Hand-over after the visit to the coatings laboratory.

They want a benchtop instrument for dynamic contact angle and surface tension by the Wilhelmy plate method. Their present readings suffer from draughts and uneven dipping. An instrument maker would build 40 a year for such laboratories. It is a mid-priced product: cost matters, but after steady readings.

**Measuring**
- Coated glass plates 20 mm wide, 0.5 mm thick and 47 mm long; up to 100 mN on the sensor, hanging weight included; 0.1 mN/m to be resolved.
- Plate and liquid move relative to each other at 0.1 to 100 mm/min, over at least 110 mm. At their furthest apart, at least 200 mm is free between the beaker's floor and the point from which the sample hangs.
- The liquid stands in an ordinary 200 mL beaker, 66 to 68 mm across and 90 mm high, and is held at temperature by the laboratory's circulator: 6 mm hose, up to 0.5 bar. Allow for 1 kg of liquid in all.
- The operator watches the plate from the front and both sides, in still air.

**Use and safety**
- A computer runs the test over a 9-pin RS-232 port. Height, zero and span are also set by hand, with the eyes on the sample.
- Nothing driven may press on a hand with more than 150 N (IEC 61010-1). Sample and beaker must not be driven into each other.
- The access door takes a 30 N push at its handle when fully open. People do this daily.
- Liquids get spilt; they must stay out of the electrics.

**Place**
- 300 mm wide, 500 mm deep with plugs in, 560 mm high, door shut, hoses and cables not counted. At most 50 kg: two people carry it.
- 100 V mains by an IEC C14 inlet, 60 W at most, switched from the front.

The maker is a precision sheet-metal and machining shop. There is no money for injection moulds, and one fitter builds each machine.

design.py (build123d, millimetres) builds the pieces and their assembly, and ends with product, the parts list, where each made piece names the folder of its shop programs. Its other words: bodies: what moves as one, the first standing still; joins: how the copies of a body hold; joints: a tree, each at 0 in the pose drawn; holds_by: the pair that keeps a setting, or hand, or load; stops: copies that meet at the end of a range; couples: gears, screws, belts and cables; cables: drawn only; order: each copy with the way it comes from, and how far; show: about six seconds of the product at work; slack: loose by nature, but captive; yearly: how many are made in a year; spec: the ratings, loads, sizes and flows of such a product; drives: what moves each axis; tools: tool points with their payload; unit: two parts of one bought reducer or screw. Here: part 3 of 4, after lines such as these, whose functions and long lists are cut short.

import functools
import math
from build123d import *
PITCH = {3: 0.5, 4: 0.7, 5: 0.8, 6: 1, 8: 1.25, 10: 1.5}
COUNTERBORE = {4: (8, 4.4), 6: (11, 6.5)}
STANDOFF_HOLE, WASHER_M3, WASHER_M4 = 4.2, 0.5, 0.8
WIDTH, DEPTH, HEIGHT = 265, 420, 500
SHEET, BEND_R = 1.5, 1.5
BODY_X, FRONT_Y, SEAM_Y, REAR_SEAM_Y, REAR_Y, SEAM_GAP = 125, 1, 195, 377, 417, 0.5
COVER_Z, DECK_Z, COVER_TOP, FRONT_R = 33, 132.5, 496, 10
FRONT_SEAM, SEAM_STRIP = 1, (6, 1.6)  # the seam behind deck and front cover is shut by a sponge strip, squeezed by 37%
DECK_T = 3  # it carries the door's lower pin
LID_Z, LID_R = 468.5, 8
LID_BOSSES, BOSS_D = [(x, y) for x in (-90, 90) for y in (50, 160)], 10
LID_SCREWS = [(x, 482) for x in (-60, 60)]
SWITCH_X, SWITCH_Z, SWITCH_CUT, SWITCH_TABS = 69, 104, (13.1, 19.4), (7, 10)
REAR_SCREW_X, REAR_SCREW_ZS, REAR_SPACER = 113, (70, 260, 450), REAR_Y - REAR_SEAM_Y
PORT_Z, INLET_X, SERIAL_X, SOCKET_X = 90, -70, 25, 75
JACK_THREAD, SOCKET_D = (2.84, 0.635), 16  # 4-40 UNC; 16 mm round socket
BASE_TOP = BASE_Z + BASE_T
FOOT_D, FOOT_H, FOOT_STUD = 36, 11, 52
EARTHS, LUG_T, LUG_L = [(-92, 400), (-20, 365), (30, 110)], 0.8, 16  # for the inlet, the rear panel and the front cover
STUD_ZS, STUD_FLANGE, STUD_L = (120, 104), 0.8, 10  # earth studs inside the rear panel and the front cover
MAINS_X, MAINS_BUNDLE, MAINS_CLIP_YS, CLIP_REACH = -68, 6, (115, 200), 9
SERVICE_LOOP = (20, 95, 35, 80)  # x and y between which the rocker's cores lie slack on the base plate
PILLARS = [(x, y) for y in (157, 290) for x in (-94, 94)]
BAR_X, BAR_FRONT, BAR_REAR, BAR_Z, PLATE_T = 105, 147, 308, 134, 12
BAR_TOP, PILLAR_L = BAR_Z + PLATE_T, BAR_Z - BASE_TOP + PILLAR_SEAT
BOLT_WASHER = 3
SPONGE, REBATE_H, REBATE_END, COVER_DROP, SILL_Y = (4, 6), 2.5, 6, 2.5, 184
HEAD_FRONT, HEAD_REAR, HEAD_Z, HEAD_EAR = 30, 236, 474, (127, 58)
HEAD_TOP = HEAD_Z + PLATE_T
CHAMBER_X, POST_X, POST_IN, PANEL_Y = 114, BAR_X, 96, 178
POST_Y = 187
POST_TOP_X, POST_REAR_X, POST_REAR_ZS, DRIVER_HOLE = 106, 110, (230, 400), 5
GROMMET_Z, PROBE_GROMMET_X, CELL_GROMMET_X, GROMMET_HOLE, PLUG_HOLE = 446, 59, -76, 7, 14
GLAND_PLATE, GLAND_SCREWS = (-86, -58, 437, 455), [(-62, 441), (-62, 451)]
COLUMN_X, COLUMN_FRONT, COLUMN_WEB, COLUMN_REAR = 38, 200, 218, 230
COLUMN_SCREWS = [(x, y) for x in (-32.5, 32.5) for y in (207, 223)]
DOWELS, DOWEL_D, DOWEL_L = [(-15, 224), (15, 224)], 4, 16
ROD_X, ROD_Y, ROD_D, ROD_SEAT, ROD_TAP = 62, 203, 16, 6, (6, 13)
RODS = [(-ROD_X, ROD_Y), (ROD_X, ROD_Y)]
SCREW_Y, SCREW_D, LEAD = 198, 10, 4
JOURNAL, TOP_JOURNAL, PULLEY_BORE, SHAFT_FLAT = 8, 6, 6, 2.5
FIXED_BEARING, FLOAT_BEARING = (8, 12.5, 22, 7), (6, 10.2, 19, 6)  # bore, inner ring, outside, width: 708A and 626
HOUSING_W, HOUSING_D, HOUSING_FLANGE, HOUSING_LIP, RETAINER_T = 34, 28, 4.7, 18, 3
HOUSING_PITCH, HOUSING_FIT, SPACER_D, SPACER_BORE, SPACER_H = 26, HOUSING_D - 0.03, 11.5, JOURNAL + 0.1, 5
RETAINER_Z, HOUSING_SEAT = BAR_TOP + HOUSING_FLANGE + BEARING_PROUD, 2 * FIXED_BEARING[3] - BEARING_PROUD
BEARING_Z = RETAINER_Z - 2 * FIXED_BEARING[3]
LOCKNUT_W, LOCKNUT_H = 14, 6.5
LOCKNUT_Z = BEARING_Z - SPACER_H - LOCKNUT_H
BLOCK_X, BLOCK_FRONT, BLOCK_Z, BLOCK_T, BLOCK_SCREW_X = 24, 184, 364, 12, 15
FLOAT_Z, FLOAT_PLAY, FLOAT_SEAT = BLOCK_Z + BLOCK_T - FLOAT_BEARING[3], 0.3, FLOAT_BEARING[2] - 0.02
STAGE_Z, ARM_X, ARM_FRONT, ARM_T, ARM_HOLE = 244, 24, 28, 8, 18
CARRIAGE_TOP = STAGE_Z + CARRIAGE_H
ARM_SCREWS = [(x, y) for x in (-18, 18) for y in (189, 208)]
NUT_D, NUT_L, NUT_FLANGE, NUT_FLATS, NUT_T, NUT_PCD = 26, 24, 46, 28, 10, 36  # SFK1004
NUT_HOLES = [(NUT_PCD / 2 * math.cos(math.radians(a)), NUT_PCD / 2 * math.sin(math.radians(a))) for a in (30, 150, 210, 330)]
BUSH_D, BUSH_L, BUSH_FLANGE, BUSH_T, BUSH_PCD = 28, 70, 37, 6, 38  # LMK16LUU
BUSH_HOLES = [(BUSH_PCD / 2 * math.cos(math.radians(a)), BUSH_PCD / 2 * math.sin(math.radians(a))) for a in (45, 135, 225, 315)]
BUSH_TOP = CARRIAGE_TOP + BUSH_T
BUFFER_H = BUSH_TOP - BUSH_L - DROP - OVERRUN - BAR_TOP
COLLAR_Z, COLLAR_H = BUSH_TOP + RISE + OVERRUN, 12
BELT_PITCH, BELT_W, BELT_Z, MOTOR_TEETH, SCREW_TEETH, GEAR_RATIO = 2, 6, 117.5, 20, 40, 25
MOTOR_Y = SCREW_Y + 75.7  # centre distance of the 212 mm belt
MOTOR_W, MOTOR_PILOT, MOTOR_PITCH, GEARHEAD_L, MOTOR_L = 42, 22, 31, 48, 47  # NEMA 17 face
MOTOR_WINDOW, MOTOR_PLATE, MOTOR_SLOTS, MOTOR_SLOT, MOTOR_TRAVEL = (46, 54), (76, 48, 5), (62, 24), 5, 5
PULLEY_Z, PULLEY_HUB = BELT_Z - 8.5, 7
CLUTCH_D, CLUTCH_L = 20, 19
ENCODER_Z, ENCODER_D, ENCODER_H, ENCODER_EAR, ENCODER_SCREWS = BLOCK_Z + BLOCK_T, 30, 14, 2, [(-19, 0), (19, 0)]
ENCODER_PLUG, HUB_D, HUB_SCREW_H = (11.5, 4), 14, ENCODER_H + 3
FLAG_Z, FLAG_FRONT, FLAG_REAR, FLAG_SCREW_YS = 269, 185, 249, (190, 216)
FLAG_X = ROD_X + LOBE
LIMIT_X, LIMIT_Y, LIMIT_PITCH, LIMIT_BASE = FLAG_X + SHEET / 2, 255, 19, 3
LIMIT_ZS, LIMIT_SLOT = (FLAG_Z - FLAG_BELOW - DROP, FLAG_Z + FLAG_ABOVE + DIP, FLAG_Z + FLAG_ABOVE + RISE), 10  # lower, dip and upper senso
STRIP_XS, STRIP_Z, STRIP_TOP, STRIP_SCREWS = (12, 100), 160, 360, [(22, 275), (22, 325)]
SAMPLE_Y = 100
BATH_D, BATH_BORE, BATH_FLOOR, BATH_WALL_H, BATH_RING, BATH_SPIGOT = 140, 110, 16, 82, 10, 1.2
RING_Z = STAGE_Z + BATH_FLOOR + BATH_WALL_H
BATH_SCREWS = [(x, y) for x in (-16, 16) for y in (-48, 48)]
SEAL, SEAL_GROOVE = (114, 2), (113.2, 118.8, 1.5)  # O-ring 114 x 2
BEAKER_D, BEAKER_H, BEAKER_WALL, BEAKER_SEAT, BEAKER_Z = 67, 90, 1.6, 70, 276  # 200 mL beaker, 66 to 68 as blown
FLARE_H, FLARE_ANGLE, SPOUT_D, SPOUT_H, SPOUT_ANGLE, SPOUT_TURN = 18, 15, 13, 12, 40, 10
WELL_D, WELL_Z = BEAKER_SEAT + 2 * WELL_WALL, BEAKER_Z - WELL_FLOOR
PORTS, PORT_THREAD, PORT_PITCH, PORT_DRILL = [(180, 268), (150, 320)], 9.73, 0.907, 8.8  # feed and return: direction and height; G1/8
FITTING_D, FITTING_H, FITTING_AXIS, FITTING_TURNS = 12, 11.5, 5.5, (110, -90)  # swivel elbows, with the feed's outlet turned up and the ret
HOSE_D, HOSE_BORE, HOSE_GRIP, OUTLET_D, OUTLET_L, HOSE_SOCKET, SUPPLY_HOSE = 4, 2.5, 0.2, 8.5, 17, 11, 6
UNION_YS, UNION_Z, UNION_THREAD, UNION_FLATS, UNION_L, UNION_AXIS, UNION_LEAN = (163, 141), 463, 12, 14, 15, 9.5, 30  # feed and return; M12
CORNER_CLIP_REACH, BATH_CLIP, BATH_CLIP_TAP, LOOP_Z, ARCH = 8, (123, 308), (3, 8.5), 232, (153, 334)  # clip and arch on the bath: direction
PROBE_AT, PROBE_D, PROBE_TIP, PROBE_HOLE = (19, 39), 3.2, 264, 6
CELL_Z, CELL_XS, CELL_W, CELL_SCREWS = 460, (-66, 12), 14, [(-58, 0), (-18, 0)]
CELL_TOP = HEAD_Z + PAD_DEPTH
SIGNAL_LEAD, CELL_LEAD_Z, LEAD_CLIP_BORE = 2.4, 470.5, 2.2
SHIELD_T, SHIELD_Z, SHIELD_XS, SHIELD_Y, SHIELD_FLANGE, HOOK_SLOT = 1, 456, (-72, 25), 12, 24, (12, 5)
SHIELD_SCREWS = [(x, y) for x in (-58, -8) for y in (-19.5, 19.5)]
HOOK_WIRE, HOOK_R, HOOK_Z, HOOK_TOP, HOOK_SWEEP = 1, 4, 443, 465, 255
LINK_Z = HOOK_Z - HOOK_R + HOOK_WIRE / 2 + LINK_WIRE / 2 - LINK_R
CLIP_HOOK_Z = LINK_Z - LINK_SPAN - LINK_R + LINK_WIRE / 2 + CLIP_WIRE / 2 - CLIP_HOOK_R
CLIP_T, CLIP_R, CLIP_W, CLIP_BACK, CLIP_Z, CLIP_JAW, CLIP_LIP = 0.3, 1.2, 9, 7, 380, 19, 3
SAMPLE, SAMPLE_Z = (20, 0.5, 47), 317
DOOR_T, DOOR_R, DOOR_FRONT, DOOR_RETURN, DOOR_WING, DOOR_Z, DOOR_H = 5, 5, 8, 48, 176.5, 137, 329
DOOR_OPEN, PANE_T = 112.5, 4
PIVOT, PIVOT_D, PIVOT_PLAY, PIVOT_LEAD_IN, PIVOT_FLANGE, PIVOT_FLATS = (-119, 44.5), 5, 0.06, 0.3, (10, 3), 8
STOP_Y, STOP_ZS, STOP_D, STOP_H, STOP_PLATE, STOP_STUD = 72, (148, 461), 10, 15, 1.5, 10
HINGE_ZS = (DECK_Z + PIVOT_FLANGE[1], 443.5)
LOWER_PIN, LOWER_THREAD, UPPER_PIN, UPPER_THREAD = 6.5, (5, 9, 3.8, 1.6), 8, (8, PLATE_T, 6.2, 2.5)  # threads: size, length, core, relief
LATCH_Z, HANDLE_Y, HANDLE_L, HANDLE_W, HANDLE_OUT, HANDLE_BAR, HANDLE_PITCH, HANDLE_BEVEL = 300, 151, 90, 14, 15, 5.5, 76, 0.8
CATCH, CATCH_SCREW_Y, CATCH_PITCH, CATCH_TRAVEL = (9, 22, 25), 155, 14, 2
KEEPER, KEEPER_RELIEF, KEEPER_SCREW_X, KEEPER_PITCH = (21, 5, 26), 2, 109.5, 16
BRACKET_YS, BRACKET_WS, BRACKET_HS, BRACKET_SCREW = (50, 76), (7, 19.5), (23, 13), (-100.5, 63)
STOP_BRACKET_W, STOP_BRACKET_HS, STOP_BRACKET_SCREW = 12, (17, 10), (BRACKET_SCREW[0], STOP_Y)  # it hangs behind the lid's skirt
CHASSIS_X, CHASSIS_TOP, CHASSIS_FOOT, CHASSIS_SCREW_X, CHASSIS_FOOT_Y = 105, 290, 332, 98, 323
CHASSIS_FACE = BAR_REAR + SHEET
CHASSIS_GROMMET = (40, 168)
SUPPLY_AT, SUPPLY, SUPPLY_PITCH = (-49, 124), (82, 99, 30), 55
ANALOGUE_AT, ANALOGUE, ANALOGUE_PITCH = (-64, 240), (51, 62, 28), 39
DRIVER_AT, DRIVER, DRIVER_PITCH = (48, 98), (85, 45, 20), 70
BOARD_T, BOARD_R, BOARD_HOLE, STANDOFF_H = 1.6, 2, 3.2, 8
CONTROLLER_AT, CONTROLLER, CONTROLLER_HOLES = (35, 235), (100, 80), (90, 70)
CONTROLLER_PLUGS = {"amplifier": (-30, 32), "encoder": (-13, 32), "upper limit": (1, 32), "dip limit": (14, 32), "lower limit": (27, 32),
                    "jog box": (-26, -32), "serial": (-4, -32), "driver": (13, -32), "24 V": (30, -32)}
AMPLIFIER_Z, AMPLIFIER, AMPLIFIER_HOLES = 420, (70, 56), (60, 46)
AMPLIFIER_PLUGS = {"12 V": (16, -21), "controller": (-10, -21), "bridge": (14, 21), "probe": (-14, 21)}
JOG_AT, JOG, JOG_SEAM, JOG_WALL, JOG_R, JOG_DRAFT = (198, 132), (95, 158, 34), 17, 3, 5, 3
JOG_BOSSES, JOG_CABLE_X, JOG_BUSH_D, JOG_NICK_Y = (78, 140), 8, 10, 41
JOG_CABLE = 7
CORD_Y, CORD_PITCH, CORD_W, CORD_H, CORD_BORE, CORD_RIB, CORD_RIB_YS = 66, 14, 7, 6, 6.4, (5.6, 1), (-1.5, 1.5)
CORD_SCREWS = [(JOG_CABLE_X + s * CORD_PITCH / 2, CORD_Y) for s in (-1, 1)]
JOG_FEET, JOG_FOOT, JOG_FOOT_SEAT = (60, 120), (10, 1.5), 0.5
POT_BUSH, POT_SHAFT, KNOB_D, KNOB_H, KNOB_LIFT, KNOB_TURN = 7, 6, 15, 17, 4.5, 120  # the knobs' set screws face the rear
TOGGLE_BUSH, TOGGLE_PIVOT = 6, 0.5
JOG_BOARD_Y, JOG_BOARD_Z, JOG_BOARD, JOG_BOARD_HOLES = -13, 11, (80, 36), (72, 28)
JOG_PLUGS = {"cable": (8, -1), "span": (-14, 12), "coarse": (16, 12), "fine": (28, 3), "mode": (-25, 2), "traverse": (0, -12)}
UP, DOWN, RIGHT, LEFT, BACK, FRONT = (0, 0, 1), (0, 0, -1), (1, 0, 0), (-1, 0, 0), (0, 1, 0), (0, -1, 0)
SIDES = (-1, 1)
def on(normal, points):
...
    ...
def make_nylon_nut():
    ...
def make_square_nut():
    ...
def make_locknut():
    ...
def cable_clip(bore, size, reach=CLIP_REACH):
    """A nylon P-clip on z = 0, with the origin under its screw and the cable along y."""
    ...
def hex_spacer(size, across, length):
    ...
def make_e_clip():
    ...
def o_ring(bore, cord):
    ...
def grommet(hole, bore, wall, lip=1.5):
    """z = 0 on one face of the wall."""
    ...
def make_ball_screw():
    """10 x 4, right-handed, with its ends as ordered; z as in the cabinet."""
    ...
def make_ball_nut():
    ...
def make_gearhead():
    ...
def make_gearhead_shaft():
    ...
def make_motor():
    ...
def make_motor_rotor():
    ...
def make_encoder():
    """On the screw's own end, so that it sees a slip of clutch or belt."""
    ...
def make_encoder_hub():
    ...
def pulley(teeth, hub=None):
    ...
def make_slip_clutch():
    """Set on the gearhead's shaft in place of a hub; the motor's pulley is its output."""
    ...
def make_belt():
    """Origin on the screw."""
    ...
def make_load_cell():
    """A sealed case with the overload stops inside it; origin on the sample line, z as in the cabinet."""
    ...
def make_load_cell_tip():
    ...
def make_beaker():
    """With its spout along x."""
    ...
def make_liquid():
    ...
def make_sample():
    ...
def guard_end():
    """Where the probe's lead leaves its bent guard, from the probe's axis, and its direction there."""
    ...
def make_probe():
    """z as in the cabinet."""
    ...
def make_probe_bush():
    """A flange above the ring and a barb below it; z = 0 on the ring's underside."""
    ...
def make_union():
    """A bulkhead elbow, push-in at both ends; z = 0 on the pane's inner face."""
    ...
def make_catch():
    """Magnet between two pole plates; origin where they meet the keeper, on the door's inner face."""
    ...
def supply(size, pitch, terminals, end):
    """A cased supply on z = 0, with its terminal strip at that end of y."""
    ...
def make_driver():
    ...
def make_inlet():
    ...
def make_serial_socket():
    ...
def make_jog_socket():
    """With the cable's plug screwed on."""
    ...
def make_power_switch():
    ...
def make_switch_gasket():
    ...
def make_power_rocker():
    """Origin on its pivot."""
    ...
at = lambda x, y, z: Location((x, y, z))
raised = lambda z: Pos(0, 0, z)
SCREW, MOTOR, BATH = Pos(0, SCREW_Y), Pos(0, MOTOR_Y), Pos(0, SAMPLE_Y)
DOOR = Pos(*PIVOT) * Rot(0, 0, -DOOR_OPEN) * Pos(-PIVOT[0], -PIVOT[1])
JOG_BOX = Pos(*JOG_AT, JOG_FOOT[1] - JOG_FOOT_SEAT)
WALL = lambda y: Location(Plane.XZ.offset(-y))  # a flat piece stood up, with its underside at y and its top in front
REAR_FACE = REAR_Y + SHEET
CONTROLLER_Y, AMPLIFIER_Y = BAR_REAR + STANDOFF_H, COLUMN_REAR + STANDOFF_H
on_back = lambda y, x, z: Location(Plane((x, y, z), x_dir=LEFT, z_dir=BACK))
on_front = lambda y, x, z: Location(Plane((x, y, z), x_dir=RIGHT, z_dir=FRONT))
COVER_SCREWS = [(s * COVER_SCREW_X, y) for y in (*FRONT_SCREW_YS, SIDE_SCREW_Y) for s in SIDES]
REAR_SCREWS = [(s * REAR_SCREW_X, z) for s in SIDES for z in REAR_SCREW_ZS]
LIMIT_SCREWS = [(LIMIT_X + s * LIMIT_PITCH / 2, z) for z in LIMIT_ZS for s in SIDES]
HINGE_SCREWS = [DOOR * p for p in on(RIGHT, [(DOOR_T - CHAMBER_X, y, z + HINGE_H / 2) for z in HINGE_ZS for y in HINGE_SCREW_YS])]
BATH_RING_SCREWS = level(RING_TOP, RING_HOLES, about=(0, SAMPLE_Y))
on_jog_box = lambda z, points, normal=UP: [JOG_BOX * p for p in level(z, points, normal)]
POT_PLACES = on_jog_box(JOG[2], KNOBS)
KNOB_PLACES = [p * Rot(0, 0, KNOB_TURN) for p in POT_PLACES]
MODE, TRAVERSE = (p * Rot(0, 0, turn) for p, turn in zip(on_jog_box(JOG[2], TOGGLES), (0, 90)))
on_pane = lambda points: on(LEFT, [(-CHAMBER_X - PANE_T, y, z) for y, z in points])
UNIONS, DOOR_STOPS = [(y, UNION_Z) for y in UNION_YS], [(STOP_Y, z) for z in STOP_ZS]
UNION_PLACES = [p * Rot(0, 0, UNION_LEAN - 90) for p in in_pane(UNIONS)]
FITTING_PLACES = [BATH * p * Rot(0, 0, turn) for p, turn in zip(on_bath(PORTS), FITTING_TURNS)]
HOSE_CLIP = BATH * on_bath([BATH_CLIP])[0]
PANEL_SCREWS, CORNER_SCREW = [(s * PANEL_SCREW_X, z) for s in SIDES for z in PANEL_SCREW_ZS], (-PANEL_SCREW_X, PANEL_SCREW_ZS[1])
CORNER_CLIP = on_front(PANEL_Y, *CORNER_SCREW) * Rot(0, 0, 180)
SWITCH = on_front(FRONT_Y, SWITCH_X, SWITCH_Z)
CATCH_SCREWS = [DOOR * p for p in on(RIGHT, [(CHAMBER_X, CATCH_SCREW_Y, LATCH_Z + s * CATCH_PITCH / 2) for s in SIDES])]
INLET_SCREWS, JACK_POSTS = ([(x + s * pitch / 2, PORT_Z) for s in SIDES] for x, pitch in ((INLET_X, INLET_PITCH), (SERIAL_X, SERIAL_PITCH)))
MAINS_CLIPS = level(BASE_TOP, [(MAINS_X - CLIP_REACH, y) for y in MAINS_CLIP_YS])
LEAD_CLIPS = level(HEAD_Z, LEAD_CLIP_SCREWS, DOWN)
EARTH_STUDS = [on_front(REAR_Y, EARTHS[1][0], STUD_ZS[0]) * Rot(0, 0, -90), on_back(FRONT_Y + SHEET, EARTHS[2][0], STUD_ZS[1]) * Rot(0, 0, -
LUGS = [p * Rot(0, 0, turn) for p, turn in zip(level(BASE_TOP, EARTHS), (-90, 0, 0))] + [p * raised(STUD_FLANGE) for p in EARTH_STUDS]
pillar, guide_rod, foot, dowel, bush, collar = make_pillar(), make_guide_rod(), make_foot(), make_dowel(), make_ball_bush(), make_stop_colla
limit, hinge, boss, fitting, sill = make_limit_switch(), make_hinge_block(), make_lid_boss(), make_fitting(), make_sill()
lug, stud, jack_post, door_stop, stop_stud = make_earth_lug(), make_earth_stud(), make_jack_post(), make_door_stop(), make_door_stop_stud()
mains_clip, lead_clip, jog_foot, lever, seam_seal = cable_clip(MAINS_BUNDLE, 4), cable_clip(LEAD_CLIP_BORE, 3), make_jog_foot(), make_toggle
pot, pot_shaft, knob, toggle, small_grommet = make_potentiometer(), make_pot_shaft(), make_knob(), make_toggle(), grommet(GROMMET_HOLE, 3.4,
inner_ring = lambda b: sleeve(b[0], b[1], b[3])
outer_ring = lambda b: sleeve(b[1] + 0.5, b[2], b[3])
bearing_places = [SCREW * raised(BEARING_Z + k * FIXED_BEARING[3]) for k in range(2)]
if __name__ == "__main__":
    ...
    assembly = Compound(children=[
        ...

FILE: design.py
        *[p * sill for p in level(BAR_TOP, [(s * (POST_IN + HOUSING_W / 2) / 2, SILL_Y + SPONGE[0] / 2) for s in SIDES])],  # Sill
        *[p * sleeve(5.3, 10, BOLT_WASHER) for p in level(BAR_TOP, PILLARS)],  # Bar washer
        *[p * cap_screw(5, 25) for p in level(BAR_TOP + BOLT_WASHER, PILLARS)],  # Bar bolt
        *[p * dowel for p in level(BAR_TOP - DOWEL_L / 2, DOWELS)],  # Dowel
        SCREW * raised(BAR_TOP) * make_column(),  # Column-1

        *[p * cap_screw(5, 20) for p in level(BAR_Z, COLUMN_SCREWS, DOWN) + level(HEAD_TOP, COLUMN_SCREWS + [(s * POST_TOP_X, POST_Y) for s in SIDES])],  # Frame screw
        *[p * guide_rod for p in level(BAR_TOP - ROD_SEAT, RODS)],  # Guide rod
        *[p * cap_screw(6, 16) for p in level(BAR_Z, RODS, DOWN) + level(HEAD_TOP, RODS)],  # Rod screw
        *[p * sleeve(ROD_D, BUSH_D, BUFFER_H) for p in level(BAR_TOP, RODS)],  # Buffer
        *[p * collar for p in level(COLLAR_Z, RODS)],  # Stop collar
        *[p * set_screw(6, 8) for p in upright(ROD_Y + ROD_D / 2 + 8, [(x, COLLAR_Z + COLLAR_H / 2) for x, _ in RODS], BACK)],  # Collar screw
        raised(HEAD_Z) * make_crosshead(),  # Crosshead-1
        at(CHAMBER_X, PANEL_Y, BAR_Z) * make_right_post(),  # Right post-1
        at(-CHAMBER_X, PANEL_Y, BAR_Z) * make_left_post(),  # Left post-1
        *[on((s, 0, 0), [(s * CHAMBER_X, POST_Y, BAR_Z + PLATE_T / 2)])[0] * flat_screw(4, 20) for s in SIDES],  # Post screw

        SCREW * raised(BAR_TOP) * make_bearing_housing(),  # Bearing housing-1
        SCREW * raised(RETAINER_Z) * make_bearing_retainer(),  # Bearing retainer-1
        *[p * flat_screw(3, 16) for p in level(RETAINER_Z + RETAINER_T, corners(HOUSING_PITCH, HOUSING_PITCH, (0, SCREW_Y)))],  # Housing screw
        *[p * inner_ring(FIXED_BEARING) for p in bearing_places],  # Fixed bearing inner
        *[p * outer_ring(FIXED_BEARING) for p in bearing_places],  # Fixed bearing outer
        SCREW * make_ball_screw(),  # Ball screw-1
        SCREW * raised(BEARING_Z - SPACER_H) * make_bearing_spacer(),  # Bearing spacer-1
        SCREW * raised(LOCKNUT_Z) * make_locknut(),  # Locknut-1
        on(RIGHT, [(JOURNAL / 2 + 3, SCREW_Y, LOCKNUT_Z + LOCKNUT_H / 2)])[0] * set_screw(3, 3),  # Locknut screw-1
        SCREW * raised(FLOAT_Z) * inner_ring(FLOAT_BEARING),  # Top bearing inner-1
        SCREW * raised(FLOAT_Z) * outer_ring(FLOAT_BEARING),  # Top bearing outer-1
        SCREW * raised(FLOAT_Z + FLOAT_BEARING[3] + FLOAT_PLAY) * Rot(0, 0, 90) * make_e_clip(),  # E-clip-1
        SCREW * raised(BLOCK_Z) * make_top_block(),  # Top block-1
        *[p * cap_screw(4, 20) for p in upright(COLUMN_REAR, [(s * BLOCK_SCREW_X, BLOCK_Z + BLOCK_T / 2) for s in SIDES], BACK)],  # Block screw
        SCREW * raised(ENCODER_Z) * make_encoder(),  # Encoder-1
        SCREW * raised(ENCODER_Z) * make_encoder_hub(),  # Encoder hub-1
        on_front(SCREW_Y - HUB_D / 2, 0, ENCODER_Z + HUB_SCREW_H) * set_screw(3, 4),  # Hub screw-1
        *[p * cap_screw(3, 8) for p in level(ENCODER_Z + ENCODER_EAR, ENCODER_SCREWS, about=(0, SCREW_Y))],  # Encoder screw
        SCREW * raised(PULLEY_Z) * pulley(SCREW_TEETH, 18),  # Screw pulley-1
        MOTOR * raised(PULLEY_Z) * pulley(MOTOR_TEETH),  # Motor pulley-1
        MOTOR * raised(PULLEY_Z) * make_slip_clutch(),  # Slip clutch-1
        *[p * set_screw(3, 5) for p in on(RIGHT, [(SHAFT_FLAT + 5, y, PULLEY_Z + PULLEY_HUB / 2) for y in (SCREW_Y, MOTOR_Y)])],  # Pulley screw
        SCREW * raised(BELT_Z) * make_belt(),  # Belt-1
        MOTOR * raised(BAR_Z - MOTOR_PLATE[2]) * make_motor_plate(),  # Motor plate-1
        MOTOR * raised(BAR_Z) * make_gearhead(),  # Gearhead-1
        MOTOR * raised(BAR_Z) * make_gearhead_shaft(),  # Gearhead shaft-1
        MOTOR * raised(BAR_Z + GEARHEAD_L) * make_motor(),  # Motor-1
        MOTOR * raised(BAR_Z + GEARHEAD_L) * make_motor_rotor(),  # Motor rotor-1
        *[p * cap_screw(3, 10) for p in level(BAR_Z - MOTOR_PLATE[2], corners(MOTOR_PITCH, MOTOR_PITCH, (0, MOTOR_Y)), DOWN)],  # Motor screw
        *[p * sleeve(4.3, 9, WASHER_M4) for p in level(BAR_TOP, corners(*MOTOR_SLOTS, (0, MOTOR_Y)))],  # Tension washer
        *[p * cap_screw(4, 20) for p in level(BAR_TOP + WASHER_M4, corners(*MOTOR_SLOTS, (0, MOTOR_Y)))],  # Tension screw

        SCREW * raised(STAGE_Z) * make_carriage(),  # Carriage-1
        SCREW * raised(CARRIAGE_TOP) * make_ball_nut(),  # Ball nut-1
        *[p * cap_screw(4, 20) for p in level(CARRIAGE_TOP + NUT_T, NUT_HOLES, about=(0, SCREW_Y))],  # Nut screw
        *[p * bush for p in level(CARRIAGE_TOP, RODS)],  # Ball bush
        *[p * cap_screw(4, 14) for r in RODS for p in level(BUSH_TOP, BUSH_HOLES, about=r)],  # Bush screw
        BATH * raised(STAGE_Z - ARM_T) * make_stage_arm(),  # Stage arm-1
        *[p * cap_screw(4, 12) for p in level(STAGE_Z - ARM_T + COUNTERBORE[4][1], ARM_SCREWS + [(x, y + SAMPLE_Y) for x, y in BATH_SCREWS], DOWN)],  # Arm screw
        on(RIGHT, [(FLAG_X, FLAG_FRONT, FLAG_Z)])[0] * make_flag(),  # Flag-1
        *[p * cap_screw(3, 8) for p in on(RIGHT, [(FLAG_X + SHEET, y, FLAG_Z) for y in FLAG_SCREW_YS])],  # Flag screw
        raised(STRIP_Z) * make_switch_strip(),  # Switch strip-1
        *[p * cap_screw(4, 8) for p in upright(COLUMN_REAR + SHEET, STRIP_SCREWS, BACK)],  # Strip screw
        *[on_front(LIMIT_Y, LIMIT_X, z) * Rot(0, 0, turn) * limit for z, turn in zip(LIMIT_ZS, (0, 0, 180))],  # Limit switch
        *[p * sleeve(3.2, 7, WASHER_M3) for p in upright(LIMIT_Y + SHEET, LIMIT_SCREWS, BACK)],  # Limit washer
        *[p * cap_screw(3, 10) for p in upright(LIMIT_Y + SHEET + WASHER_M3, LIMIT_SCREWS, BACK)],  # Limit screw
        *[p * Rot(0, 0, 30) * nut(3, 5.5, 2.4) for p in upright(LIMIT_Y - LIMIT_BASE, LIMIT_SCREWS, FRONT)],  # Limit nut

        BATH * raised(STAGE_Z) * make_bath_bottom(),  # Bath bottom-1
        BATH * raised(STAGE_Z + BATH_FLOOR) * make_bath_tube(),  # Bath tube-1
        BATH * raised(RING_Z) * make_bath_ring(),  # Bath ring-1
        BATH * raised(RING_Z + SEAL_GROOVE[2] / 2) * o_ring(*SEAL),  # Bath seal-1
        *[p * sleeve(5.3, 10, 1) for p in BATH_RING_SCREWS],  # Ring washer
        *[p * raised(1) * cap_screw(5, 25) for p in BATH_RING_SCREWS],  # Ring screw
        BATH * raised(WELL_Z) * make_bath_well(),  # Bath well-1
        *[p * fitting for p in FITTING_PLACES],  # Hose fitting
        HOSE_CLIP * cable_clip(HOSE_D - HOSE_GRIP, 3),  # Hose clip-1
        HOSE_CLIP * raised(1) * button_screw(3, 8),  # Hose clip screw-1
        CORNER_CLIP * cable_clip(2 * (HOSE_D - HOSE_GRIP), 3, CORNER_CLIP_REACH),  # Corner clip-1
        BATH * raised(BEAKER_Z) * Rot(0, 0, SPOUT_TURN) * make_beaker(),  # Beaker-1
        BATH * raised(BEAKER_Z) * make_liquid(),  # Test liquid-1
        BATH * at(*PROBE_AT, RING_Z) * make_probe_bush(),  # Probe bush-1
        BATH * at(*PROBE_AT, 0) * make_probe(),  # Temperature probe-1

        BATH * make_load_cell(),  # Load cell-1
        BATH * make_load_cell_tip(),  # Load cell tip-1
        *[p * lead_clip for p in LEAD_CLIPS],  # Lead clip
        *[p * raised(1) * button_screw(3, 6) for p in LEAD_CLIPS],  # Lead clip screw
        *[p * cap_screw(3, 20) for p in level(HEAD_TOP, CELL_SCREWS, about=(0, SAMPLE_Y))],  # Cell screw
        BATH * raised(SHIELD_Z) * make_sensor_shield(),  # Sensor shield-1
        *[p * button_screw(3, 6) for p in level(HEAD_Z - SHIELD_T, SHIELD_SCREWS, DOWN, (0, SAMPLE_Y))],  # Shield screw
        BATH * raised(HOOK_Z) * make_sensor_hook(),  # Sensor hook-1
        BATH * raised(LINK_Z) * Rot(0, 0, 90) * make_wire_link(),  # Wire link-1
        BATH * raised(CLIP_HOOK_Z) * make_clip_hook(),  # Clip hook-1
        BATH * raised(CLIP_Z) * make_sample_clip(),  # Sample clip-1
        BATH * raised(SAMPLE_Z) * make_sample(),  # Sample-1

        raised(COVER_Z) * make_front_cover(),  # Front cover-1
        raised(DECK_Z - DECK_T) * make_deck(),  # Deck-1
        raised(COVER_Z) * make_right_cover(),  # Right cover-1
        raised(COVER_Z) * make_left_cover(),  # Left cover-1
        *[at(0, SEAM_Y - SEAM_STRIP[1] / 2, 0) * Rot(0, 0, turn) * seam_seal for turn in (180, 0)],  # Seam seal
        *[p * sleeve(4.3, 8, WASHER_M4) for p in level(COVER_Z, COVER_SCREWS, DOWN) + level(HEAD_Z, LID_BOSSES, DOWN)],  # Cover washer
        *[p * cap_screw(4, 10) for p in level(COVER_Z - WASHER_M4, COVER_SCREWS, DOWN)],  # Cover screw
        *[p * cap_screw(3, 8) for p in upright(SEAM_Y + SHEET, [(s * POST_REAR_X, z) for s in SIDES for z in POST_REAR_ZS], BACK)],  # Flange screw
        WALL(PANEL_Y + SHEET) * make_back_panel(),  # Back panel-1
        *[on_front(PANEL_Y - (1 if place == CORNER_SCREW else 0), *place) * button_screw(3, 8) for place in PANEL_SCREWS],  # Panel screw
        *[p * clinch_nut(3) for p in upright(PANEL_Y + SHEET, GLAND_SCREWS, BACK)],  # Lead plate nut
        on_front(PANEL_Y, CELL_GROMMET_X, GROMMET_Z) * make_lead_plate(),  # Lead plate-1
        *[p * button_screw(3, 6) for p in upright(PANEL_Y - SHEET, GLAND_SCREWS, FRONT)],  # Lead plate screw
        *[on_front(y, x, GROMMET_Z) * small_grommet for x, y in ((PROBE_GROMMET_X, PANEL_Y + SHEET), (CELL_GROMMET_X, PANEL_Y))],  # Grommet
        raised(COVER_Z) * make_rear_panel(),  # Rear panel-1
        *[p * clinch_nut(4) for p in upright(REAR_SEAM_Y - SHEET, REAR_SCREWS, FRONT) + upright(REAR_Y, LID_SCREWS, FRONT)],  # Clinch nut
        *[p * hex_spacer(4, 7, REAR_SPACER) for p in upright(REAR_SEAM_Y, REAR_SCREWS, BACK)],  # Rear spacer
        *[p * button_screw(4, 8) for p in upright(REAR_FACE, REAR_SCREWS, BACK) + upright(DEPTH, LID_SCREWS, BACK)],  # Rear screw
        raised(LID_Z) * make_lid_top(),  # Lid top-1
        raised(LID_Z) * make_lid_skirt(),  # Lid skirt-1
        *[p * boss for p in level(HEAD_TOP, LID_BOSSES)],  # Lid boss
        *[p * cap_screw(4, 20) for p in level(HEAD_Z - WASHER_M4, LID_BOSSES, DOWN)],  # Lid screw

        DOOR * raised(DOOR_Z) * make_door(),  # Door-1
        *[DOOR * at(*PIVOT, z) * hinge for z in HINGE_ZS],  # Hinge block
        *[p * sleeve(4.3, 9, WASHER_M4) for p in HINGE_SCREWS],  # Hinge washer
        *[p * raised(WASHER_M4) * cap_screw(4, 12) for p in HINGE_SCREWS],  # Hinge screw
        DOOR * Location(Plane((CHAMBER_X, HANDLE_Y, LATCH_Z), x_dir=UP, z_dir=RIGHT)) * make_handle(),  # Handle-1
        *[DOOR * p * button_screw(4, 14) for p in on(LEFT, [(CHAMBER_X - DOOR_T, HANDLE_Y, LATCH_Z + s * HANDLE_PITCH / 2) for s in SIDES])],  # Handle screw
        DOOR * at(CHAMBER_X - DOOR_T, PANEL_Y - KEEPER[1], LATCH_Z) * make_catch(),  # Magnetic catch-1
        *[p * sleeve(3.2, 7, WASHER_M3) for p in CATCH_SCREWS],  # Catch washer
        *[p * raised(WASHER_M3) * button_screw(3, 12) for p in CATCH_SCREWS],  # Catch screw
        at(CHAMBER_X, PANEL_Y, LATCH_Z) * make_keeper(),  # Keeper-1
        *[p * flat_screw(3, 12) for p in upright(PANEL_Y - KEEPER[1], [(KEEPER_SCREW_X, LATCH_Z + s * KEEPER_PITCH / 2) for s in SIDES], FRONT)],  # Keeper screw
        at(*PIVOT, DECK_Z) * make_lower_pin(),  # Lower pin-1
        at(*PIVOT, HEAD_TOP) * make_upper_pin(),  # Upper pin-1
        at(*PIVOT, HEAD_TOP) * nut(UPPER_THREAD[0], 13, 4),  # Pin locknut-1
        at(-CHAMBER_X, BRACKET_YS[0], DECK_Z) * make_pane_bracket(),  # Pane bracket-1
        at(-CHAMBER_X, STOP_Y, HEAD_Z) * make_stop_bracket(),  # Stop bracket-1
        at(*BRACKET_SCREW, DECK_Z + BRACKET_HS[1] - COUNTERBORE[4][1]) * cap_screw(4, 20),  # Bracket screw-1
        at(*STOP_BRACKET_SCREW, HEAD_TOP) * cap_screw(4, 20),  # Bracket screw-2
        level(DECK_Z - DECK_T, [BRACKET_SCREW], DOWN)[0] * make_nylon_nut(),  # Deck nut-1
        level(DECK_Z - DECK_T, [PIVOT], DOWN)[0] * make_square_nut(),  # Pin nut-1
        on(RIGHT, [(-CHAMBER_X - PANE_T, 0, 0)])[0] * make_pane(),  # Pane-1
        *[p * button_screw(3, 10) for p in on_pane(pane_holes())],  # Pane screw
        *[p * door_stop for p in on_pane(DOOR_STOPS)],  # Door stop
        *[p * stop_stud for p in on_pane(DOOR_STOPS)],  # Door stop stud
        UNION_PLACES[0] * make_union(),  # Feed union-1
        UNION_PLACES[1] * make_union(),  # Return union-1
        *[p * nut(UNION_THREAD, UNION_FLATS, 4) for p in on_pane(UNIONS)],  # Union nut

        raised(BASE_TOP) * make_chassis(),  # Chassis-1
        *[p * cap_screw(4, 8) for p in level(BASE_TOP + SHEET, [(s * CHASSIS_SCREW_X, CHASSIS_FOOT_Y) for s in SIDES])
          + upright(CHASSIS_FACE, [(s * CHASSIS_SCREW_X, BAR_Z + PLATE_T / 2) for s in SIDES], BACK)],  # Chassis screw
        on_back(BAR_REAR, *CHASSIS_GROMMET) * grommet(GROMMET_HOLE + 5, 8, SHEET),  # Chassis grommet-1
        on_back(CHASSIS_FACE, *SUPPLY_AT) * supply(SUPPLY, SUPPLY_PITCH, 5, 1),  # Motor supply-1
        on_back(CHASSIS_FACE, *ANALOGUE_AT) * supply(ANALOGUE, ANALOGUE_PITCH, 5, -1),  # Analogue supply-1
        on_back(CHASSIS_FACE, *DRIVER_AT) * make_driver(),  # Motor driver-1
        *[p * button_screw(3, 5) for p in upright(BAR_REAR, unit_holes(), FRONT)],  # Unit screw
        *[p * sleeve(3, STANDOFF_HOLE, STANDOFF_H) for p in upright(BAR_REAR, corners(*CONTROLLER_HOLES, CONTROLLER_AT), BACK)],  # Standoff
        on_back(CONTROLLER_Y, *CONTROLLER_AT) * make_controller_board(),  # Controller board-1
        *[p * hex_spacer(3, 5.5, STANDOFF_H) for p in upright(COLUMN_REAR, corners(*AMPLIFIER_HOLES, (0, AMPLIFIER_Z)), BACK)],  # Hex spacer
        on_back(AMPLIFIER_Y, 0, AMPLIFIER_Z) * make_amplifier_board(),  # Amplifier board-1
        *[p * button_screw(3, 6) for p in upright(CONTROLLER_Y + BOARD_T, corners(*CONTROLLER_HOLES, CONTROLLER_AT), BACK)
          + upright(AMPLIFIER_Y + BOARD_T, corners(*AMPLIFIER_HOLES, (0, AMPLIFIER_Z)), BACK)],  # Board screw
        on_back(REAR_FACE, INLET_X, PORT_Z) * make_inlet(),  # Mains inlet-1
        on_back(REAR_FACE, SERIAL_X, PORT_Z) * make_serial_socket(),  # Serial socket-1
        *[p * cap_screw(3, 8) for p in upright(REAR_FACE + 3, INLET_SCREWS, BACK)],  # Inlet screw
        *[p * Rot(0, 0, 30) * jack_post for p in upright(REAR_FACE + 1, JACK_POSTS, BACK)],  # Jack post
        *[p * Rot(0, 0, 30) * nut(3, 5.5, 2.4) for p in upright(REAR_Y, INLET_SCREWS + JACK_POSTS, FRONT)],  # Panel nut
        on_back(REAR_FACE, SOCKET_X, PORT_Z) * make_jog_socket(),  # Jog socket-1
        on_front(REAR_Y, SOCKET_X, PORT_Z) * nut(SOCKET_D, 19, 3),  # Socket nut-1
        *[p * stud for p in EARTH_STUDS],  # Earth stud
        *[p * lug for p in LUGS],  # Earth lug
        *[p * raised(LUG_T) * sleeve(4.3, 8, WASHER_M4) for p in LUGS],  # Toothed washer
        *[p * raised(LUG_T + WASHER_M4) * cap_screw(4, 10) for p in LUGS[:3]],  # Earth screw
        *[p * raised(LUG_T + WASHER_M4) * nut(4, 7, 3.2) for p in LUGS[3:]],  # Earth nut
        *[p * mains_clip for p in MAINS_CLIPS],  # Mains clip
        *[p * raised(1) * cap_screw(4, 8) for p in MAINS_CLIPS],  # Mains clip screw
        SWITCH * make_power_switch(),  # Power switch-1
        SWITCH * make_switch_gasket(),  # Switch gasket-1
        SWITCH * raised(-1) * make_power_rocker(),  # Power rocker-1

        JOG_BOX * raised(JOG_SEAM) * make_jog_box_bottom(),  # Jog box bottom-1
        JOG_BOX * raised(JOG_SEAM) * make_jog_box_top(),  # Jog box top-1
        *[p * tapping_screw(13) for p in on_jog_box(JOG_SEAM - 4, corners(*JOG_BOSSES), DOWN)],  # Jog box screw
        *[p * jog_foot for p in on_jog_box(JOG_FOOT_SEAT, corners(*JOG_FEET))],  # Jog foot
        JOG_BOX * at(0, JOG_BOARD_Y, JOG_BOARD_Z) * make_jog_board(),  # Jog board-1
        *[p * tapping_screw(9.5) for p in on_jog_box(JOG_BOARD_Z + BOARD_T, corners(*JOG_BOARD_HOLES, (0, JOG_BOARD_Y)))],  # Jog board screw
        JOG_BOX * on_back(JOG[1] / 2 - JOG_WALL - 0.3, JOG_CABLE_X, JOG_SEAM) * grommet(JOG_BUSH_D, JOG_CABLE, JOG_WALL + 0.3, 2.5),  # Cable bush-1
        JOG_BOX * at(JOG_CABLE_X, CORD_Y, JOG_SEAM) * make_cord_clamp(),  # Cord clamp-1
        *[p * tapping_screw(13) for p in on_jog_box(JOG_SEAM + CORD_H, CORD_SCREWS)],  # Cord clamp screw
        *[p * pot for p in POT_PLACES],  # Potentiometer
        *[p * pot_shaft for p in KNOB_PLACES],  # Potentiometer shaft
        *[p * nut(POT_BUSH, 10, 2) for p in POT_PLACES],  # Potentiometer nut
        *[p * raised(KNOB_LIFT) * knob for p in KNOB_PLACES],  # Knob

        *[p * on(RIGHT, [(SHAFT_FLAT + 4, 0, KNOB_LIFT + 6)])[0] * set_screw(3, 4) for p in KNOB_PLACES],  # Knob screw
        MODE * toggle,  # Toggle switch-1
        MODE * raised(TOGGLE_PIVOT) * lever,  # Toggle lever-1
        TRAVERSE * toggle,  # Traverse switch-1
        TRAVERSE * raised(TOGGLE_PIVOT) * lever,  # Traverse lever-1
        *[p * nut(TOGGLE_BUSH, 8, 1.6) for p in (MODE, TRAVERSE)],  # Toggle nut
    ])


# ---------------------------------------------------------------- the product

PAINT, BLACK, SATIN, TINT, BLACK_STEEL = "#dfe2de paint", "#141414 anodised", "#a39d85 anodised", "#b0608c clear", "blackened steel"
DC01, S235, AL6061, STAINLESS = "steel DC01", "mild steel S235", "aluminium 6061-T6", "stainless steel 304"
GEARED_MOTOR = "42 mm five-phase stepping motor 24 V 0.75 A with 25:1 planetary gearbox"
CLUTCH, ENCODER = "slip clutch 0.03 N m, 6 mm bore, with timing pulley GT2, 20 teeth", "hollow-shaft encoder 5 V, 1000 lines, 6 mm bore"
LOAD_CELL = "sealed load cell 100 mN, 1 mV/V, 1000 ohm, temperature compensated to 0.01%/K, with overload stops"
BALL_SCREW, ANGULAR = "ball screw 10 x 4 with preloaded flange nut SFK1004", "sealed angular contact ball bearing 708A-2RS 8 x 22 x 7"
TOOTHED, DOOR_STOP = "toothed lock washer DIN 6798 A 4.3", "domed polyurethane buffer 90 Shore A, 10 x 15, with nylon-patched stud M3 x 10"
STRIP, UNION = "self-adhesive closed-cell EPDM sponge strip 4 x 6", "push-in bulkhead elbow M12 x 1 for 6 mm and 4 mm hose"
ROCKER, POT, TOGGLE = "sealed amber rocker switch IP65 with panel gasket, two-pole, 250 V 6 A", "potentiometer 10 k, 6 mm shaft", "miniature toggle switch, on-off-on"
SPRUNG_TOGGLE = "miniature toggle switch, (on)-off-(on), sprung to the middle"


def made(name, material, finish, **more):
    return {name: {"folder": name.lower().replace(" ", "_"), "material": material, "finish": finish, **more}}


def bought(name, what, finish=None, material=None, grams=None, **more):
    given = {"finish": finish, "material": material, "grams": grams}
    return {name: {"bought": what, **{k: v for k, v in given.items() if v}, **more}}


def thread(d, start, end, male=False, pitch=None):
    return {"male": male, "d": d, "pitch": pitch or PITCH[d], "from": list(start), "to": list(end)}


def copies(name, last=1, first=1):
    return [f"{name}-{k}" for k in range(first, last + 1)]


def put(names, way=None, travel=None, **more):
    step = {"put": [names] if isinstance(names, str) else names, **more}
    return {**step, "from": list(way), "travel": travel} if way else step


def group(name, steps, way=None, travel=None, **more):
    return [{"group": name, "steps": steps}, put("@" + name, way, travel, **more)]


def turned_open(v):
    """A direction on the shut door, as it lies with the door open."""
    return [round(c, 4) for c in Vector(v).rotate(Axis.Z, -DOOR_OPEN)]


def toward(angle):
    return [round(math.cos(math.radians(angle)), 4), round(math.sin(math.radians(angle)), 4), 0]


def waypoint(body, place, way):
    return [body, [round(c, 1) for c in place], [round(c, 3) for c in way]]


def lead(d, finish, *corners_, start=(), end=()):
    """A cable on the frame through these corners, rounded to three and a half diameters."""
    points = [Vector(p) for p in corners_]
    ways = [(b - a).normalized() for a, b in zip(points, points[1:])]
    through = [(points[0], ways[0])]
    for p, a, b in zip(points[1:], ways, ways[1:]):
        back = 3.5 * d * math.tan(math.radians(a.get_angle(b)) / 2)
        through += [(p - a * back, a), (p + b * back, b)]
    through.append((points[-1], ways[-1]))
    return {"d": d, "finish": finish, "through": [*start, *[waypoint("frame", p, w) for p, w in through], *end]}


def hose(k, hanger, *on_stage):
    """Hose k, polyurethane 4 x 2.5: from its union down the corner, round its loop to the hanger on the bath, and on to its fitting."""
    union, fitting = UNION_PLACES[k] * raised(UNION_AXIS), FITTING_PLACES[k] * raised(FITTING_AXIS)
    out, back = union.x_axis.direction, -fitting.x_axis.direction
    r, seated = HOSE_D - HOSE_GRIP, OUTLET_L - HOSE_SOCKET
    held = (CORNER_CLIP * at(CORNER_CLIP_REACH, 4, r + 1)).position + Vector(toward(60 + 180 * k)) * r / 2
    knee = union.position + out * (held.Y - 1 - union.position.Y) / out.Y
    across = Vector(hanger.X - held.X, hanger.Y - held.Y)
    loop = [(Vector(held.X, held.Y, LOOP_Z) + across / 2, across.normalized()), ((hanger.X, hanger.Y, LOOP_Z + across.length / 2), UP)]
    socket = [(fitting.position - back * d, back) for d in (OUTLET_L, seated)]
    return lead(HOSE_D, "clear", union.position + out * seated, knee, (held.X, held.Y, knee.Z - 45), held, end=[waypoint("stage", *p) for p in (*loop, *on_stage, *socket)])


def mains_core(k, y):
    """Core k of the mains bundle: from y past the chassis, forward through both clips, round its service loop and up to its tab on the rocker."""
    (dx, dz), (tab_x, tab_z) = corners(2.4, 2.4)[k], corners(*SWITCH_TABS, (SWITCH_X, SWITCH_Z))[k]
    z, outer, (left, right, front, rear) = BASE_TOP + MAINS_BUNDLE / 2 + 1 + dz, -CHASSIS_X - 7, SERVICE_LOOP
    duct = [(outer + dx, y), (outer + dx, 262 + 0.4 * dx), (MAINS_X + dx, 218 + 0.4 * dx)]
    loop = [(MAINS_X + dx, front + dx), (right - dx, front + dx), (right - dx, rear - dx), (left + dx, rear - dx)]
    return [*[(*p, z) for p in duct + loop], (left + dx, 55 + dx + 2 * dz, tab_z), (tab_x, 55 + dx + 2 * dz, tab_z), (tab_x, FRONT_Y + 21, tab_z)]


def plug(y, centre, place, out):
    """From a socket of a board on a rear face, straight back to y = out."""
    x, z = centre[0] - place[0], centre[1] + place[1]
    return [(x, y + BOARD_T, z), (x, out, z)]


controller = lambda name, out: plug(CONTROLLER_Y, CONTROLLER_AT, CONTROLLER_PLUGS[name], out)
amplifier = lambda name, out: plug(AMPLIFIER_Y, (0, AMPLIFIER_Z), AMPLIFIER_PLUGS[name], out)
terminal = lambda x, z, out, y=CHASSIS_FACE + 18: [(x, y, z), (x, out, z)]
motor_supply = lambda k, out: terminal(SUPPLY_AT[0] + 9 * k, SUPPLY_AT[1] + SUPPLY[1] / 2 - 7, out)  # k from -2: L, N, earth, 0 V, 24 V
analogue_supply = lambda k, out: terminal(ANALOGUE_AT[0] + 9 * k, ANALOGUE_AT[1] - ANALOGUE[1] / 2 + 7, out)
driver = lambda k, out: terminal(DRIVER_AT[0] + 26 * k, DRIVER_AT[1] + DRIVER[1] / 2 - 6, out, CHASSIS_FACE + 16)  # power, motor, signals
inlet = lambda x, z, out: terminal(INLET_X + x, PORT_Z + z, out, REAR_FACE - 50)
in_jog_box = lambda *points: [tuple((JOG_BOX * at(*p)).position) for p in points]
jog_plug = lambda name, top: [(JOG_PLUGS[name][0], JOG_PLUGS[name][1] + JOG_BOARD_Y, z) for z in (JOG_BOARD_Z + BOARD_T, top)]
lug_end = lambda k: tuple((LUGS[k] * at(LUG_L, 0, 2.5)).position)
(GUARD_X, GUARD_TOP), GUARD_WAY = guard_end()
rounded = lambda place: [round(c, 1) for c in place.position]
in_outlet = lambda place, z: rounded(place * at(OUTLET_L - 3, 0, z))
in_hose_clip = lambda y: (HOSE_CLIP * at(CLIP_REACH, y, (HOSE_D - HOSE_GRIP) / 2 + 1)).position
over_return = (BATH * on_bath([ARCH])[0] * raised(FITTING_AXIS)).position
in_lead_clip = lambda clip, y: (clip[0], clip[1] + y, HEAD_Z - LEAD_CLIP_BORE / 2 - 1)
union_thread, toggle_thread = thread(UNION_THREAD, (0, 0, 0), (0, 0, 2 - UNION_L), True, 1), thread(TOGGLE_BUSH, (0, 0, -JOG_WALL), (0, 0, 3), True, 0.75)
spacer_threads = lambda size, length: [thread(size, (0, 0, 0), (0, 0, -6), True), thread(size, (0, 0, length), (0, 0, length - 2 * size))]
BROWN, BLUE, GREEN, GREY, RED = "brown plastic", "blue plastic", "green plastic", "grey plastic", "red plastic"

product = {
    "name": "Dynamic contact angle meter",
    "yearly": 40,
    "pieces": {
        **made("Base plate", S235, PAINT), **made("Plinth", DC01, PAINT), **made("Pillar", "free-cutting steel 11SMnPb30", BLACK_STEEL),
        **made("Cross bar", S235, BLACK_STEEL), **made("Column", AL6061, BLACK), **made("Guide rod", "hardened shaft steel", "steel"),
        **made("Crosshead", S235, PAINT), **made("Right post", AL6061, SATIN), **made("Left post", AL6061, SATIN),
        **made("Bearing housing", S235, BLACK_STEEL), **made("Bearing retainer", S235, BLACK_STEEL), **made("Bearing spacer", "stainless steel 303", "stainless steel"),
        **made("Top block", AL6061, BLACK), **made("Carriage", AL6061, BLACK),
        **made("Stage arm", AL6061, BLACK), **made("Motor plate", AL6061, "aluminium"),
        **made("Switch strip", DC01, "zinc steel"), **made("Flag", DC01, BLACK_STEEL),
        **made("Bath bottom", "acrylic", "clear"), **made("Bath tube", "acrylic", "clear"), **made("Bath ring", "acrylic", "clear"), **made("Bath well", "acrylic", "clear"),
        **made("Sensor shield", DC01, PAINT),
        **made("Sensor hook", STAINLESS, "stainless steel"), **made("Wire link", STAINLESS, "stainless steel"), **made("Clip hook", STAINLESS, "stainless steel"),
        **made("Sample clip", "stainless spring steel 301", "stainless steel", flexible=True),
        **made("Front cover", DC01, PAINT), **made("Deck", DC01, PAINT), **made("Right cover", DC01, PAINT), **made("Left cover", DC01, PAINT),
        **made("Back panel", DC01, "#cfd1d0 paint"), **made("Lead plate", STAINLESS, "stainless steel"), **made("Rear panel", DC01, PAINT),
        **made("Lid top", DC01, PAINT), **made("Lid skirt", DC01, PAINT), **made("Lid boss", S235, PAINT), **made("Chassis", DC01, "zinc steel"),
        **made("Door", "acrylic", TINT), **made("Pane", "acrylic", TINT), **made("Hinge block", AL6061, SATIN), **made("Pane bracket", AL6061, SATIN),
        **made("Stop bracket", AL6061, SATIN), **made("Lower pin", "stainless steel 303", "stainless steel"), **made("Upper pin", "stainless steel 303", "stainless steel"),
        **made("Handle", "acetal (POM)", "#4a4c50 plastic"), **made("Keeper", S235, "nickel"),
        **made("Jog box top", "PA12", "#dcd8c6 paint"), **made("Jog box bottom", "PA12", "#dcd8c6 paint"), **made("Cord clamp", "PA12", "white plastic"),
        **made("Controller board", "FR4", "green"), **made("Amplifier board", "FR4", "green"), **made("Jog board", "FR4", "green"),

        **bought("Foot", "levelling foot 36 mm, M10, with rubber pad", "black rubber", "steel", 70, threads=[thread(10, (0, 0, FOOT_H + 1), (0, 0, FOOT_STUD), True)]),
        **bought("Ball screw", BALL_SCREW, "steel", "steel", 130, threads=[thread(JOURNAL, (0, 0, BELT_Z + 7.5), (0, 0, BEARING_Z - 3), True, 1)]),
        **bought("Ball nut", BALL_SCREW, "brass", "steel", 130),
        **bought("Fixed bearing inner", ANGULAR, "steel", "steel", 4), **bought("Fixed bearing outer", ANGULAR, "steel", "steel", 8),
        **bought("Top bearing inner", "BEARING 626"), **bought("Top bearing outer", "BEARING 626"),
        **bought("Ball bush", "linear ball bearing LMK16LUU, square flange", "steel", "steel", 190),
        **bought("Buffer", "nylon stop washer 16 x 28 x 5", "black plastic", "PA6", 2),
        **bought("Stop collar", "shaft collar DIN 705 A 16", BLACK_STEEL, "steel", 38, threads=[thread(6, (0, BUSH_D / 2, COLLAR_H / 2), (0, ROD_D / 2, COLLAR_H / 2))]),
        **bought("Screw pulley", "timing pulley GT2, 40 teeth, 6 mm bore", "aluminium", "aluminium", 16, threads=[thread(3, (9, 0, PULLEY_HUB / 2), (3, 0, PULLEY_HUB / 2))]),
        **bought("Motor pulley", CLUTCH, "aluminium", "aluminium", 3),
        **bought("Slip clutch", CLUTCH, "steel", "steel", 30, threads=[thread(3, (CLUTCH_D / 2, 0, PULLEY_HUB / 2), (3, 0, PULLEY_HUB / 2))]),
        **bought("Belt", "timing belt GT2, 212 x 6", "black rubber", "rubber", 2),
        **bought("Gearhead", GEARED_MOTOR, "aluminium", "steel", 300, threads=[thread(3, (x, y, 0), (x, y, 8)) for x, y in corners(MOTOR_PITCH, MOTOR_PITCH)]),
        **bought("Gearhead shaft", GEARED_MOTOR, "steel", "steel", 70), **bought("Motor", GEARED_MOTOR, BLACK, "steel", 290),
        **bought("Motor rotor", GEARED_MOTOR, "steel", "steel", 80), **bought("Encoder", ENCODER, "black plastic", "ABS", 15),
        **bought("Encoder hub", ENCODER, "aluminium", "aluminium", 5, threads=[thread(3, (0, -HUB_D / 2, HUB_SCREW_H), (0, -TOP_JOURNAL / 2, HUB_SCREW_H))]),
        **bought("Limit switch", "slotted optical limit sensor 5 V, 5 mm gap, light-on", "black plastic", "PC", 3),
        **bought("Bath seal", "ORING 114x2", "#d8d8d8 rubber", "rubber EPDM"),
        **bought("Probe bush", "silicone sleeve grommet 6.3 x 2.8 x 10", "#e8e4e4 rubber", "silicone", 0.5),
        **bought("Load cell", LOAD_CELL, "aluminium", "aluminium", 35, threads=[thread(3, (x, y, CELL_TOP), (x, y, CELL_TOP - 10)) for x, y in CELL_SCREWS]),
        **bought("Load cell tip", LOAD_CELL, "aluminium", "aluminium", 0.5),
        **bought("Deck seal", STRIP, "black rubber", "foam", 1.2), **bought("Sill", STRIP, "black rubber", "foam", 0.3),
        **bought("Seam seal", "self-adhesive closed-cell EPDM sponge strip 1.6 x 6", "grey rubber", "foam", 0.2),
        **bought("Door stop", DOOR_STOP, "black rubber", "TPU", 1),
        **bought("Door stop stud", DOOR_STOP, "zinc steel", "steel", 1.5, threads=[thread(3, (0, 0, 0), (0, 0, -STOP_STUD), True)]),
        **bought("Pin nut", "square nut DIN 557 M5", "stainless steel", "stainless steel", 1.5, threads=[thread(LOWER_THREAD[0], (0, 0, 0), (0, 0, 4))]),
        **bought("Feed union", UNION, "stainless steel", "stainless steel", 16, threads=[union_thread]),
        **bought("Return union", UNION, "stainless steel", "stainless steel", 16, threads=[union_thread]),
        **bought("Union nut", "panel nut M12 x 1", "stainless steel", "stainless steel", 2, threads=[thread(UNION_THREAD, (0, 0, 0), (0, 0, 4), pitch=1)]),
        **bought("Lead clip", "nylon P-clip 2.2 mm", "white plastic", "PA6", 0.3), **bought("Mains clip", "nylon P-clip 6 mm", "white plastic", "PA6", 0.6),
        **bought("Hose clip", "nylon P-clip 3.8 mm", "white plastic", "PA6", 0.3), **bought("Corner clip", "nylon P-clip 7.6 mm", "white plastic", "PA6", 0.5),
        **bought("Hose fitting", "push-in swivel elbow G1/8 for 4 mm hose, thread wrapped with PTFE tape", "stainless steel", "stainless steel", 14,
                 threads=[thread(PORT_THREAD, (0, 0, 0), (0, 0, -7), True, PORT_PITCH)]),
        **bought("Beaker", "glass beaker 200 mL", "clear", "glass", 80),
        **bought("Test liquid", "dyed test liquid, 100 mL", "#e02810 plastic", "water", 100, prop=True),
        **bought("Sample", "coated glass plate 20 x 47 x 0.5", "#e6e6e8 plastic", "glass", 1.2, prop=True),
        **bought("Temperature probe", "sheathed thermocouple type K, 3.2 mm, with sleeve and guard", "stainless steel", "stainless steel", 18),
        **bought("Magnetic catch", "magnetic catch 10 N", "black plastic", "ABS", 12,
                 threads=[thread(3, (0, y, z), (1 - CATCH[0], y, z)) for y in [CATCH_SCREW_Y - PANEL_Y + KEEPER[1]] for z in (-CATCH_PITCH / 2, CATCH_PITCH / 2)]),
        **bought("Grommet", "rubber grommet 7 x 3.4", "black rubber", "rubber", 0.4), **bought("Chassis grommet", "rubber grommet 12 x 8", "black rubber", "rubber", 0.8),
        **bought("Cable bush", "rubber strain relief bush 10 x 7", "grey rubber", "rubber", 1),
        **bought("Earth stud", "weld stud ISO 13918 PT M4 x 10", "copper", "mild steel S235", 1, threads=[thread(4, (0, 0, STUD_FLANGE), (0, 0, STUD_L), True)]),
        **bought("Locknut", "bearing locknut M8 x 1 with locking screw", BLACK_STEEL, "steel", 7,
                 threads=[thread(JOURNAL, (0, 0, 0), (0, 0, LOCKNUT_H), pitch=1), thread(3, (LOCKNUT_W / 2, 0, LOCKNUT_H / 2), (JOURNAL / 2, 0, LOCKNUT_H / 2))]),
        **bought("Jack post", "D-sub jack post, 4-40 UNC inside, stud M3 x 6", "nickel", "brass", 1,
                 threads=[thread(3, (0, 0, 0), (0, 0, -6), True), thread(JACK_THREAD[0], (0, 0, 5), (0, 0, 1), pitch=JACK_THREAD[1])]),
        **bought("Foot spacer", "spacer 10.5 x 16 x 15", BLACK_STEEL, "steel", 13), **bought("Cover washer", TOOTHED, BLACK_STEEL, "steel", 0.2),
        **bought("Motor supply", "enclosed power supply 100-240 V to 24 V 1.5 A", "aluminium", "aluminium", 230,
                 threads=[thread(3, (0, s * SUPPLY_PITCH / 2, 0), (0, s * SUPPLY_PITCH / 2, 5.5)) for s in SIDES]),
        **bought("Analogue supply", "enclosed linear power supply 100 V to 12 V 0.2 A", "aluminium", "aluminium", 210,
                 threads=[thread(3, (0, s * ANALOGUE_PITCH / 2, 0), (0, s * ANALOGUE_PITCH / 2, 5.5)) for s in SIDES]),
        **bought("Motor driver", "five-phase stepper driver 24 V 0.75 A", BLACK, "aluminium", 60,
                 threads=[thread(3, (s * DRIVER_PITCH / 2, 0, 0), (s * DRIVER_PITCH / 2, 0, 6)) for s in SIDES]),
        **bought("Mains inlet", "IEC 60320 C14 inlet with filter and 1 A fuse", "black plastic", "PA6", 60),
        **bought("Serial socket", "D-sub 9 panel socket", "zinc steel", "steel", 7),
        **bought("Jog socket", "8-pole round panel socket M16, with its plug and that plug's cord clamp", "nickel", "brass", 35, threads=[thread(SOCKET_D, (0, 0, 0), (0, 0, -8), True, 1)]),
        **bought("Socket nut", "panel nut M16 x 1", "nickel", "brass", 3, threads=[thread(SOCKET_D, (0, 0, 0), (0, 0, 3), pitch=1)]),
        **bought("Earth lug", "ring terminal M4", "tin", "copper", 1), **bought("Toothed washer", TOOTHED, "zinc steel", "steel", 0.2),
        **bought("Power switch", ROCKER, "black plastic", "PA6", 5), **bought("Power rocker", ROCKER, "#d0701c plastic", "PC", 1),
        **bought("Switch gasket", ROCKER, "black rubber", "silicone", 0.1),
        **bought("Hex spacer", "hexagon spacer M3 x 8, male and female", "brass", "brass", 1.5, threads=spacer_threads(3, STANDOFF_H)),
        **bought("Rear spacer", "hexagon spacer M4 x 40, male and female", "zinc steel", "steel", 13, threads=spacer_threads(4, REAR_SPACER)),
        **bought("Potentiometer", POT, "nickel", "zinc", 8, threads=[thread(POT_BUSH, (0, 0, -JOG_WALL), (0, 0, 4), True, 0.75)]),
        **bought("Potentiometer shaft", POT, "brass", "brass", 4),
        **bought("Potentiometer nut", "panel nut M7 x 0.75", "nickel", "brass", 1, threads=[thread(POT_BUSH, (0, 0, 0), (0, 0, 2), pitch=0.75)]),
        **bought("Knob", "fluted knob 15 mm for a 6 mm shaft", "#a9adb2 plastic", "ABS", 3, threads=[thread(3, (KNOB_D / 2, 0, 6), (POT_SHAFT / 2, 0, 6))]),
        **bought("Toggle switch", TOGGLE, "nickel", "brass", 4, threads=[toggle_thread]), **bought("Toggle lever", TOGGLE, "nickel", "brass", 1),
        **bought("Traverse switch", SPRUNG_TOGGLE, "nickel", "brass", 4, threads=[toggle_thread]), **bought("Traverse lever", SPRUNG_TOGGLE, "nickel", "brass", 1),
        **bought("Toggle nut", "panel nut M6 x 0.75", "nickel", "brass", 0.5, threads=[thread(TOGGLE_BUSH, (0, 0, 0), (0, 0, 1.6), pitch=0.75)]),
        **bought("Bar washer", "spacer washer 5.3 x 10 x 3", "stainless steel", "stainless steel", 1.3),
        **{name: {"bought": size} for name, size in {
            "Foot nut": "ISO4035 M10", "Pillar screw": "ISO4762 M6x25", "Dowel": "ISO2338 4x16", "Lead plate nut": "CLINCH M3", "E-clip": "DIN6799 5",
            "Tension washer": "ISO7089 M4", "Limit nut": "ISO4032 M3", "Ring washer": "ISO7089 M5", "Clinch nut": "CLINCH M4", "Hinge washer": "ISO7089 M4",
            "Deck nut": "ISO10511 M4", "Standoff": "STANDOFF M3x8", "Unit screw": "ISO7380 M3x5", "Board screw": "ISO7380 M3x6", "Earth screw": "ISO4762 M4x10",
            "Jog box screw": "TAPPING 2.9x13", "Jog board screw": "TAPPING 2.9x9.5", "Chassis screw": "ISO4762 M4x8", "Inlet screw": "ISO4762 M3x8",
            "Panel nut": "ISO4032 M3", "Earth nut": "ISO4032 M4", "Mains clip screw": "ISO4762 M4x8", "Lead clip screw": "ISO7380 M3x6",
            "Limit washer": "ISO7089 M3", "Cord clamp screw": "TAPPING 2.9x13", "Jog foot": "FOOT 10x1.5", "Pin locknut": "ISO4035 M8"}.items()},
        **{name: {"bought": size, "finish": "stainless steel", "material": STAINLESS} for name, size in {
            "Ring screw": "ISO4762 M5x25", "Arm screw": "ISO4762 M4x12", "Handle screw": "ISO7380 M4x14", "Hose clip screw": "ISO7380 M3x8", "Keeper screw": "ISO10642 M3x12",
            "Rear screw": "ISO7380 M4x8", "Shield screw": "ISO7380 M3x6", "Pane screw": "ISO7380 M3x10"}.items()},
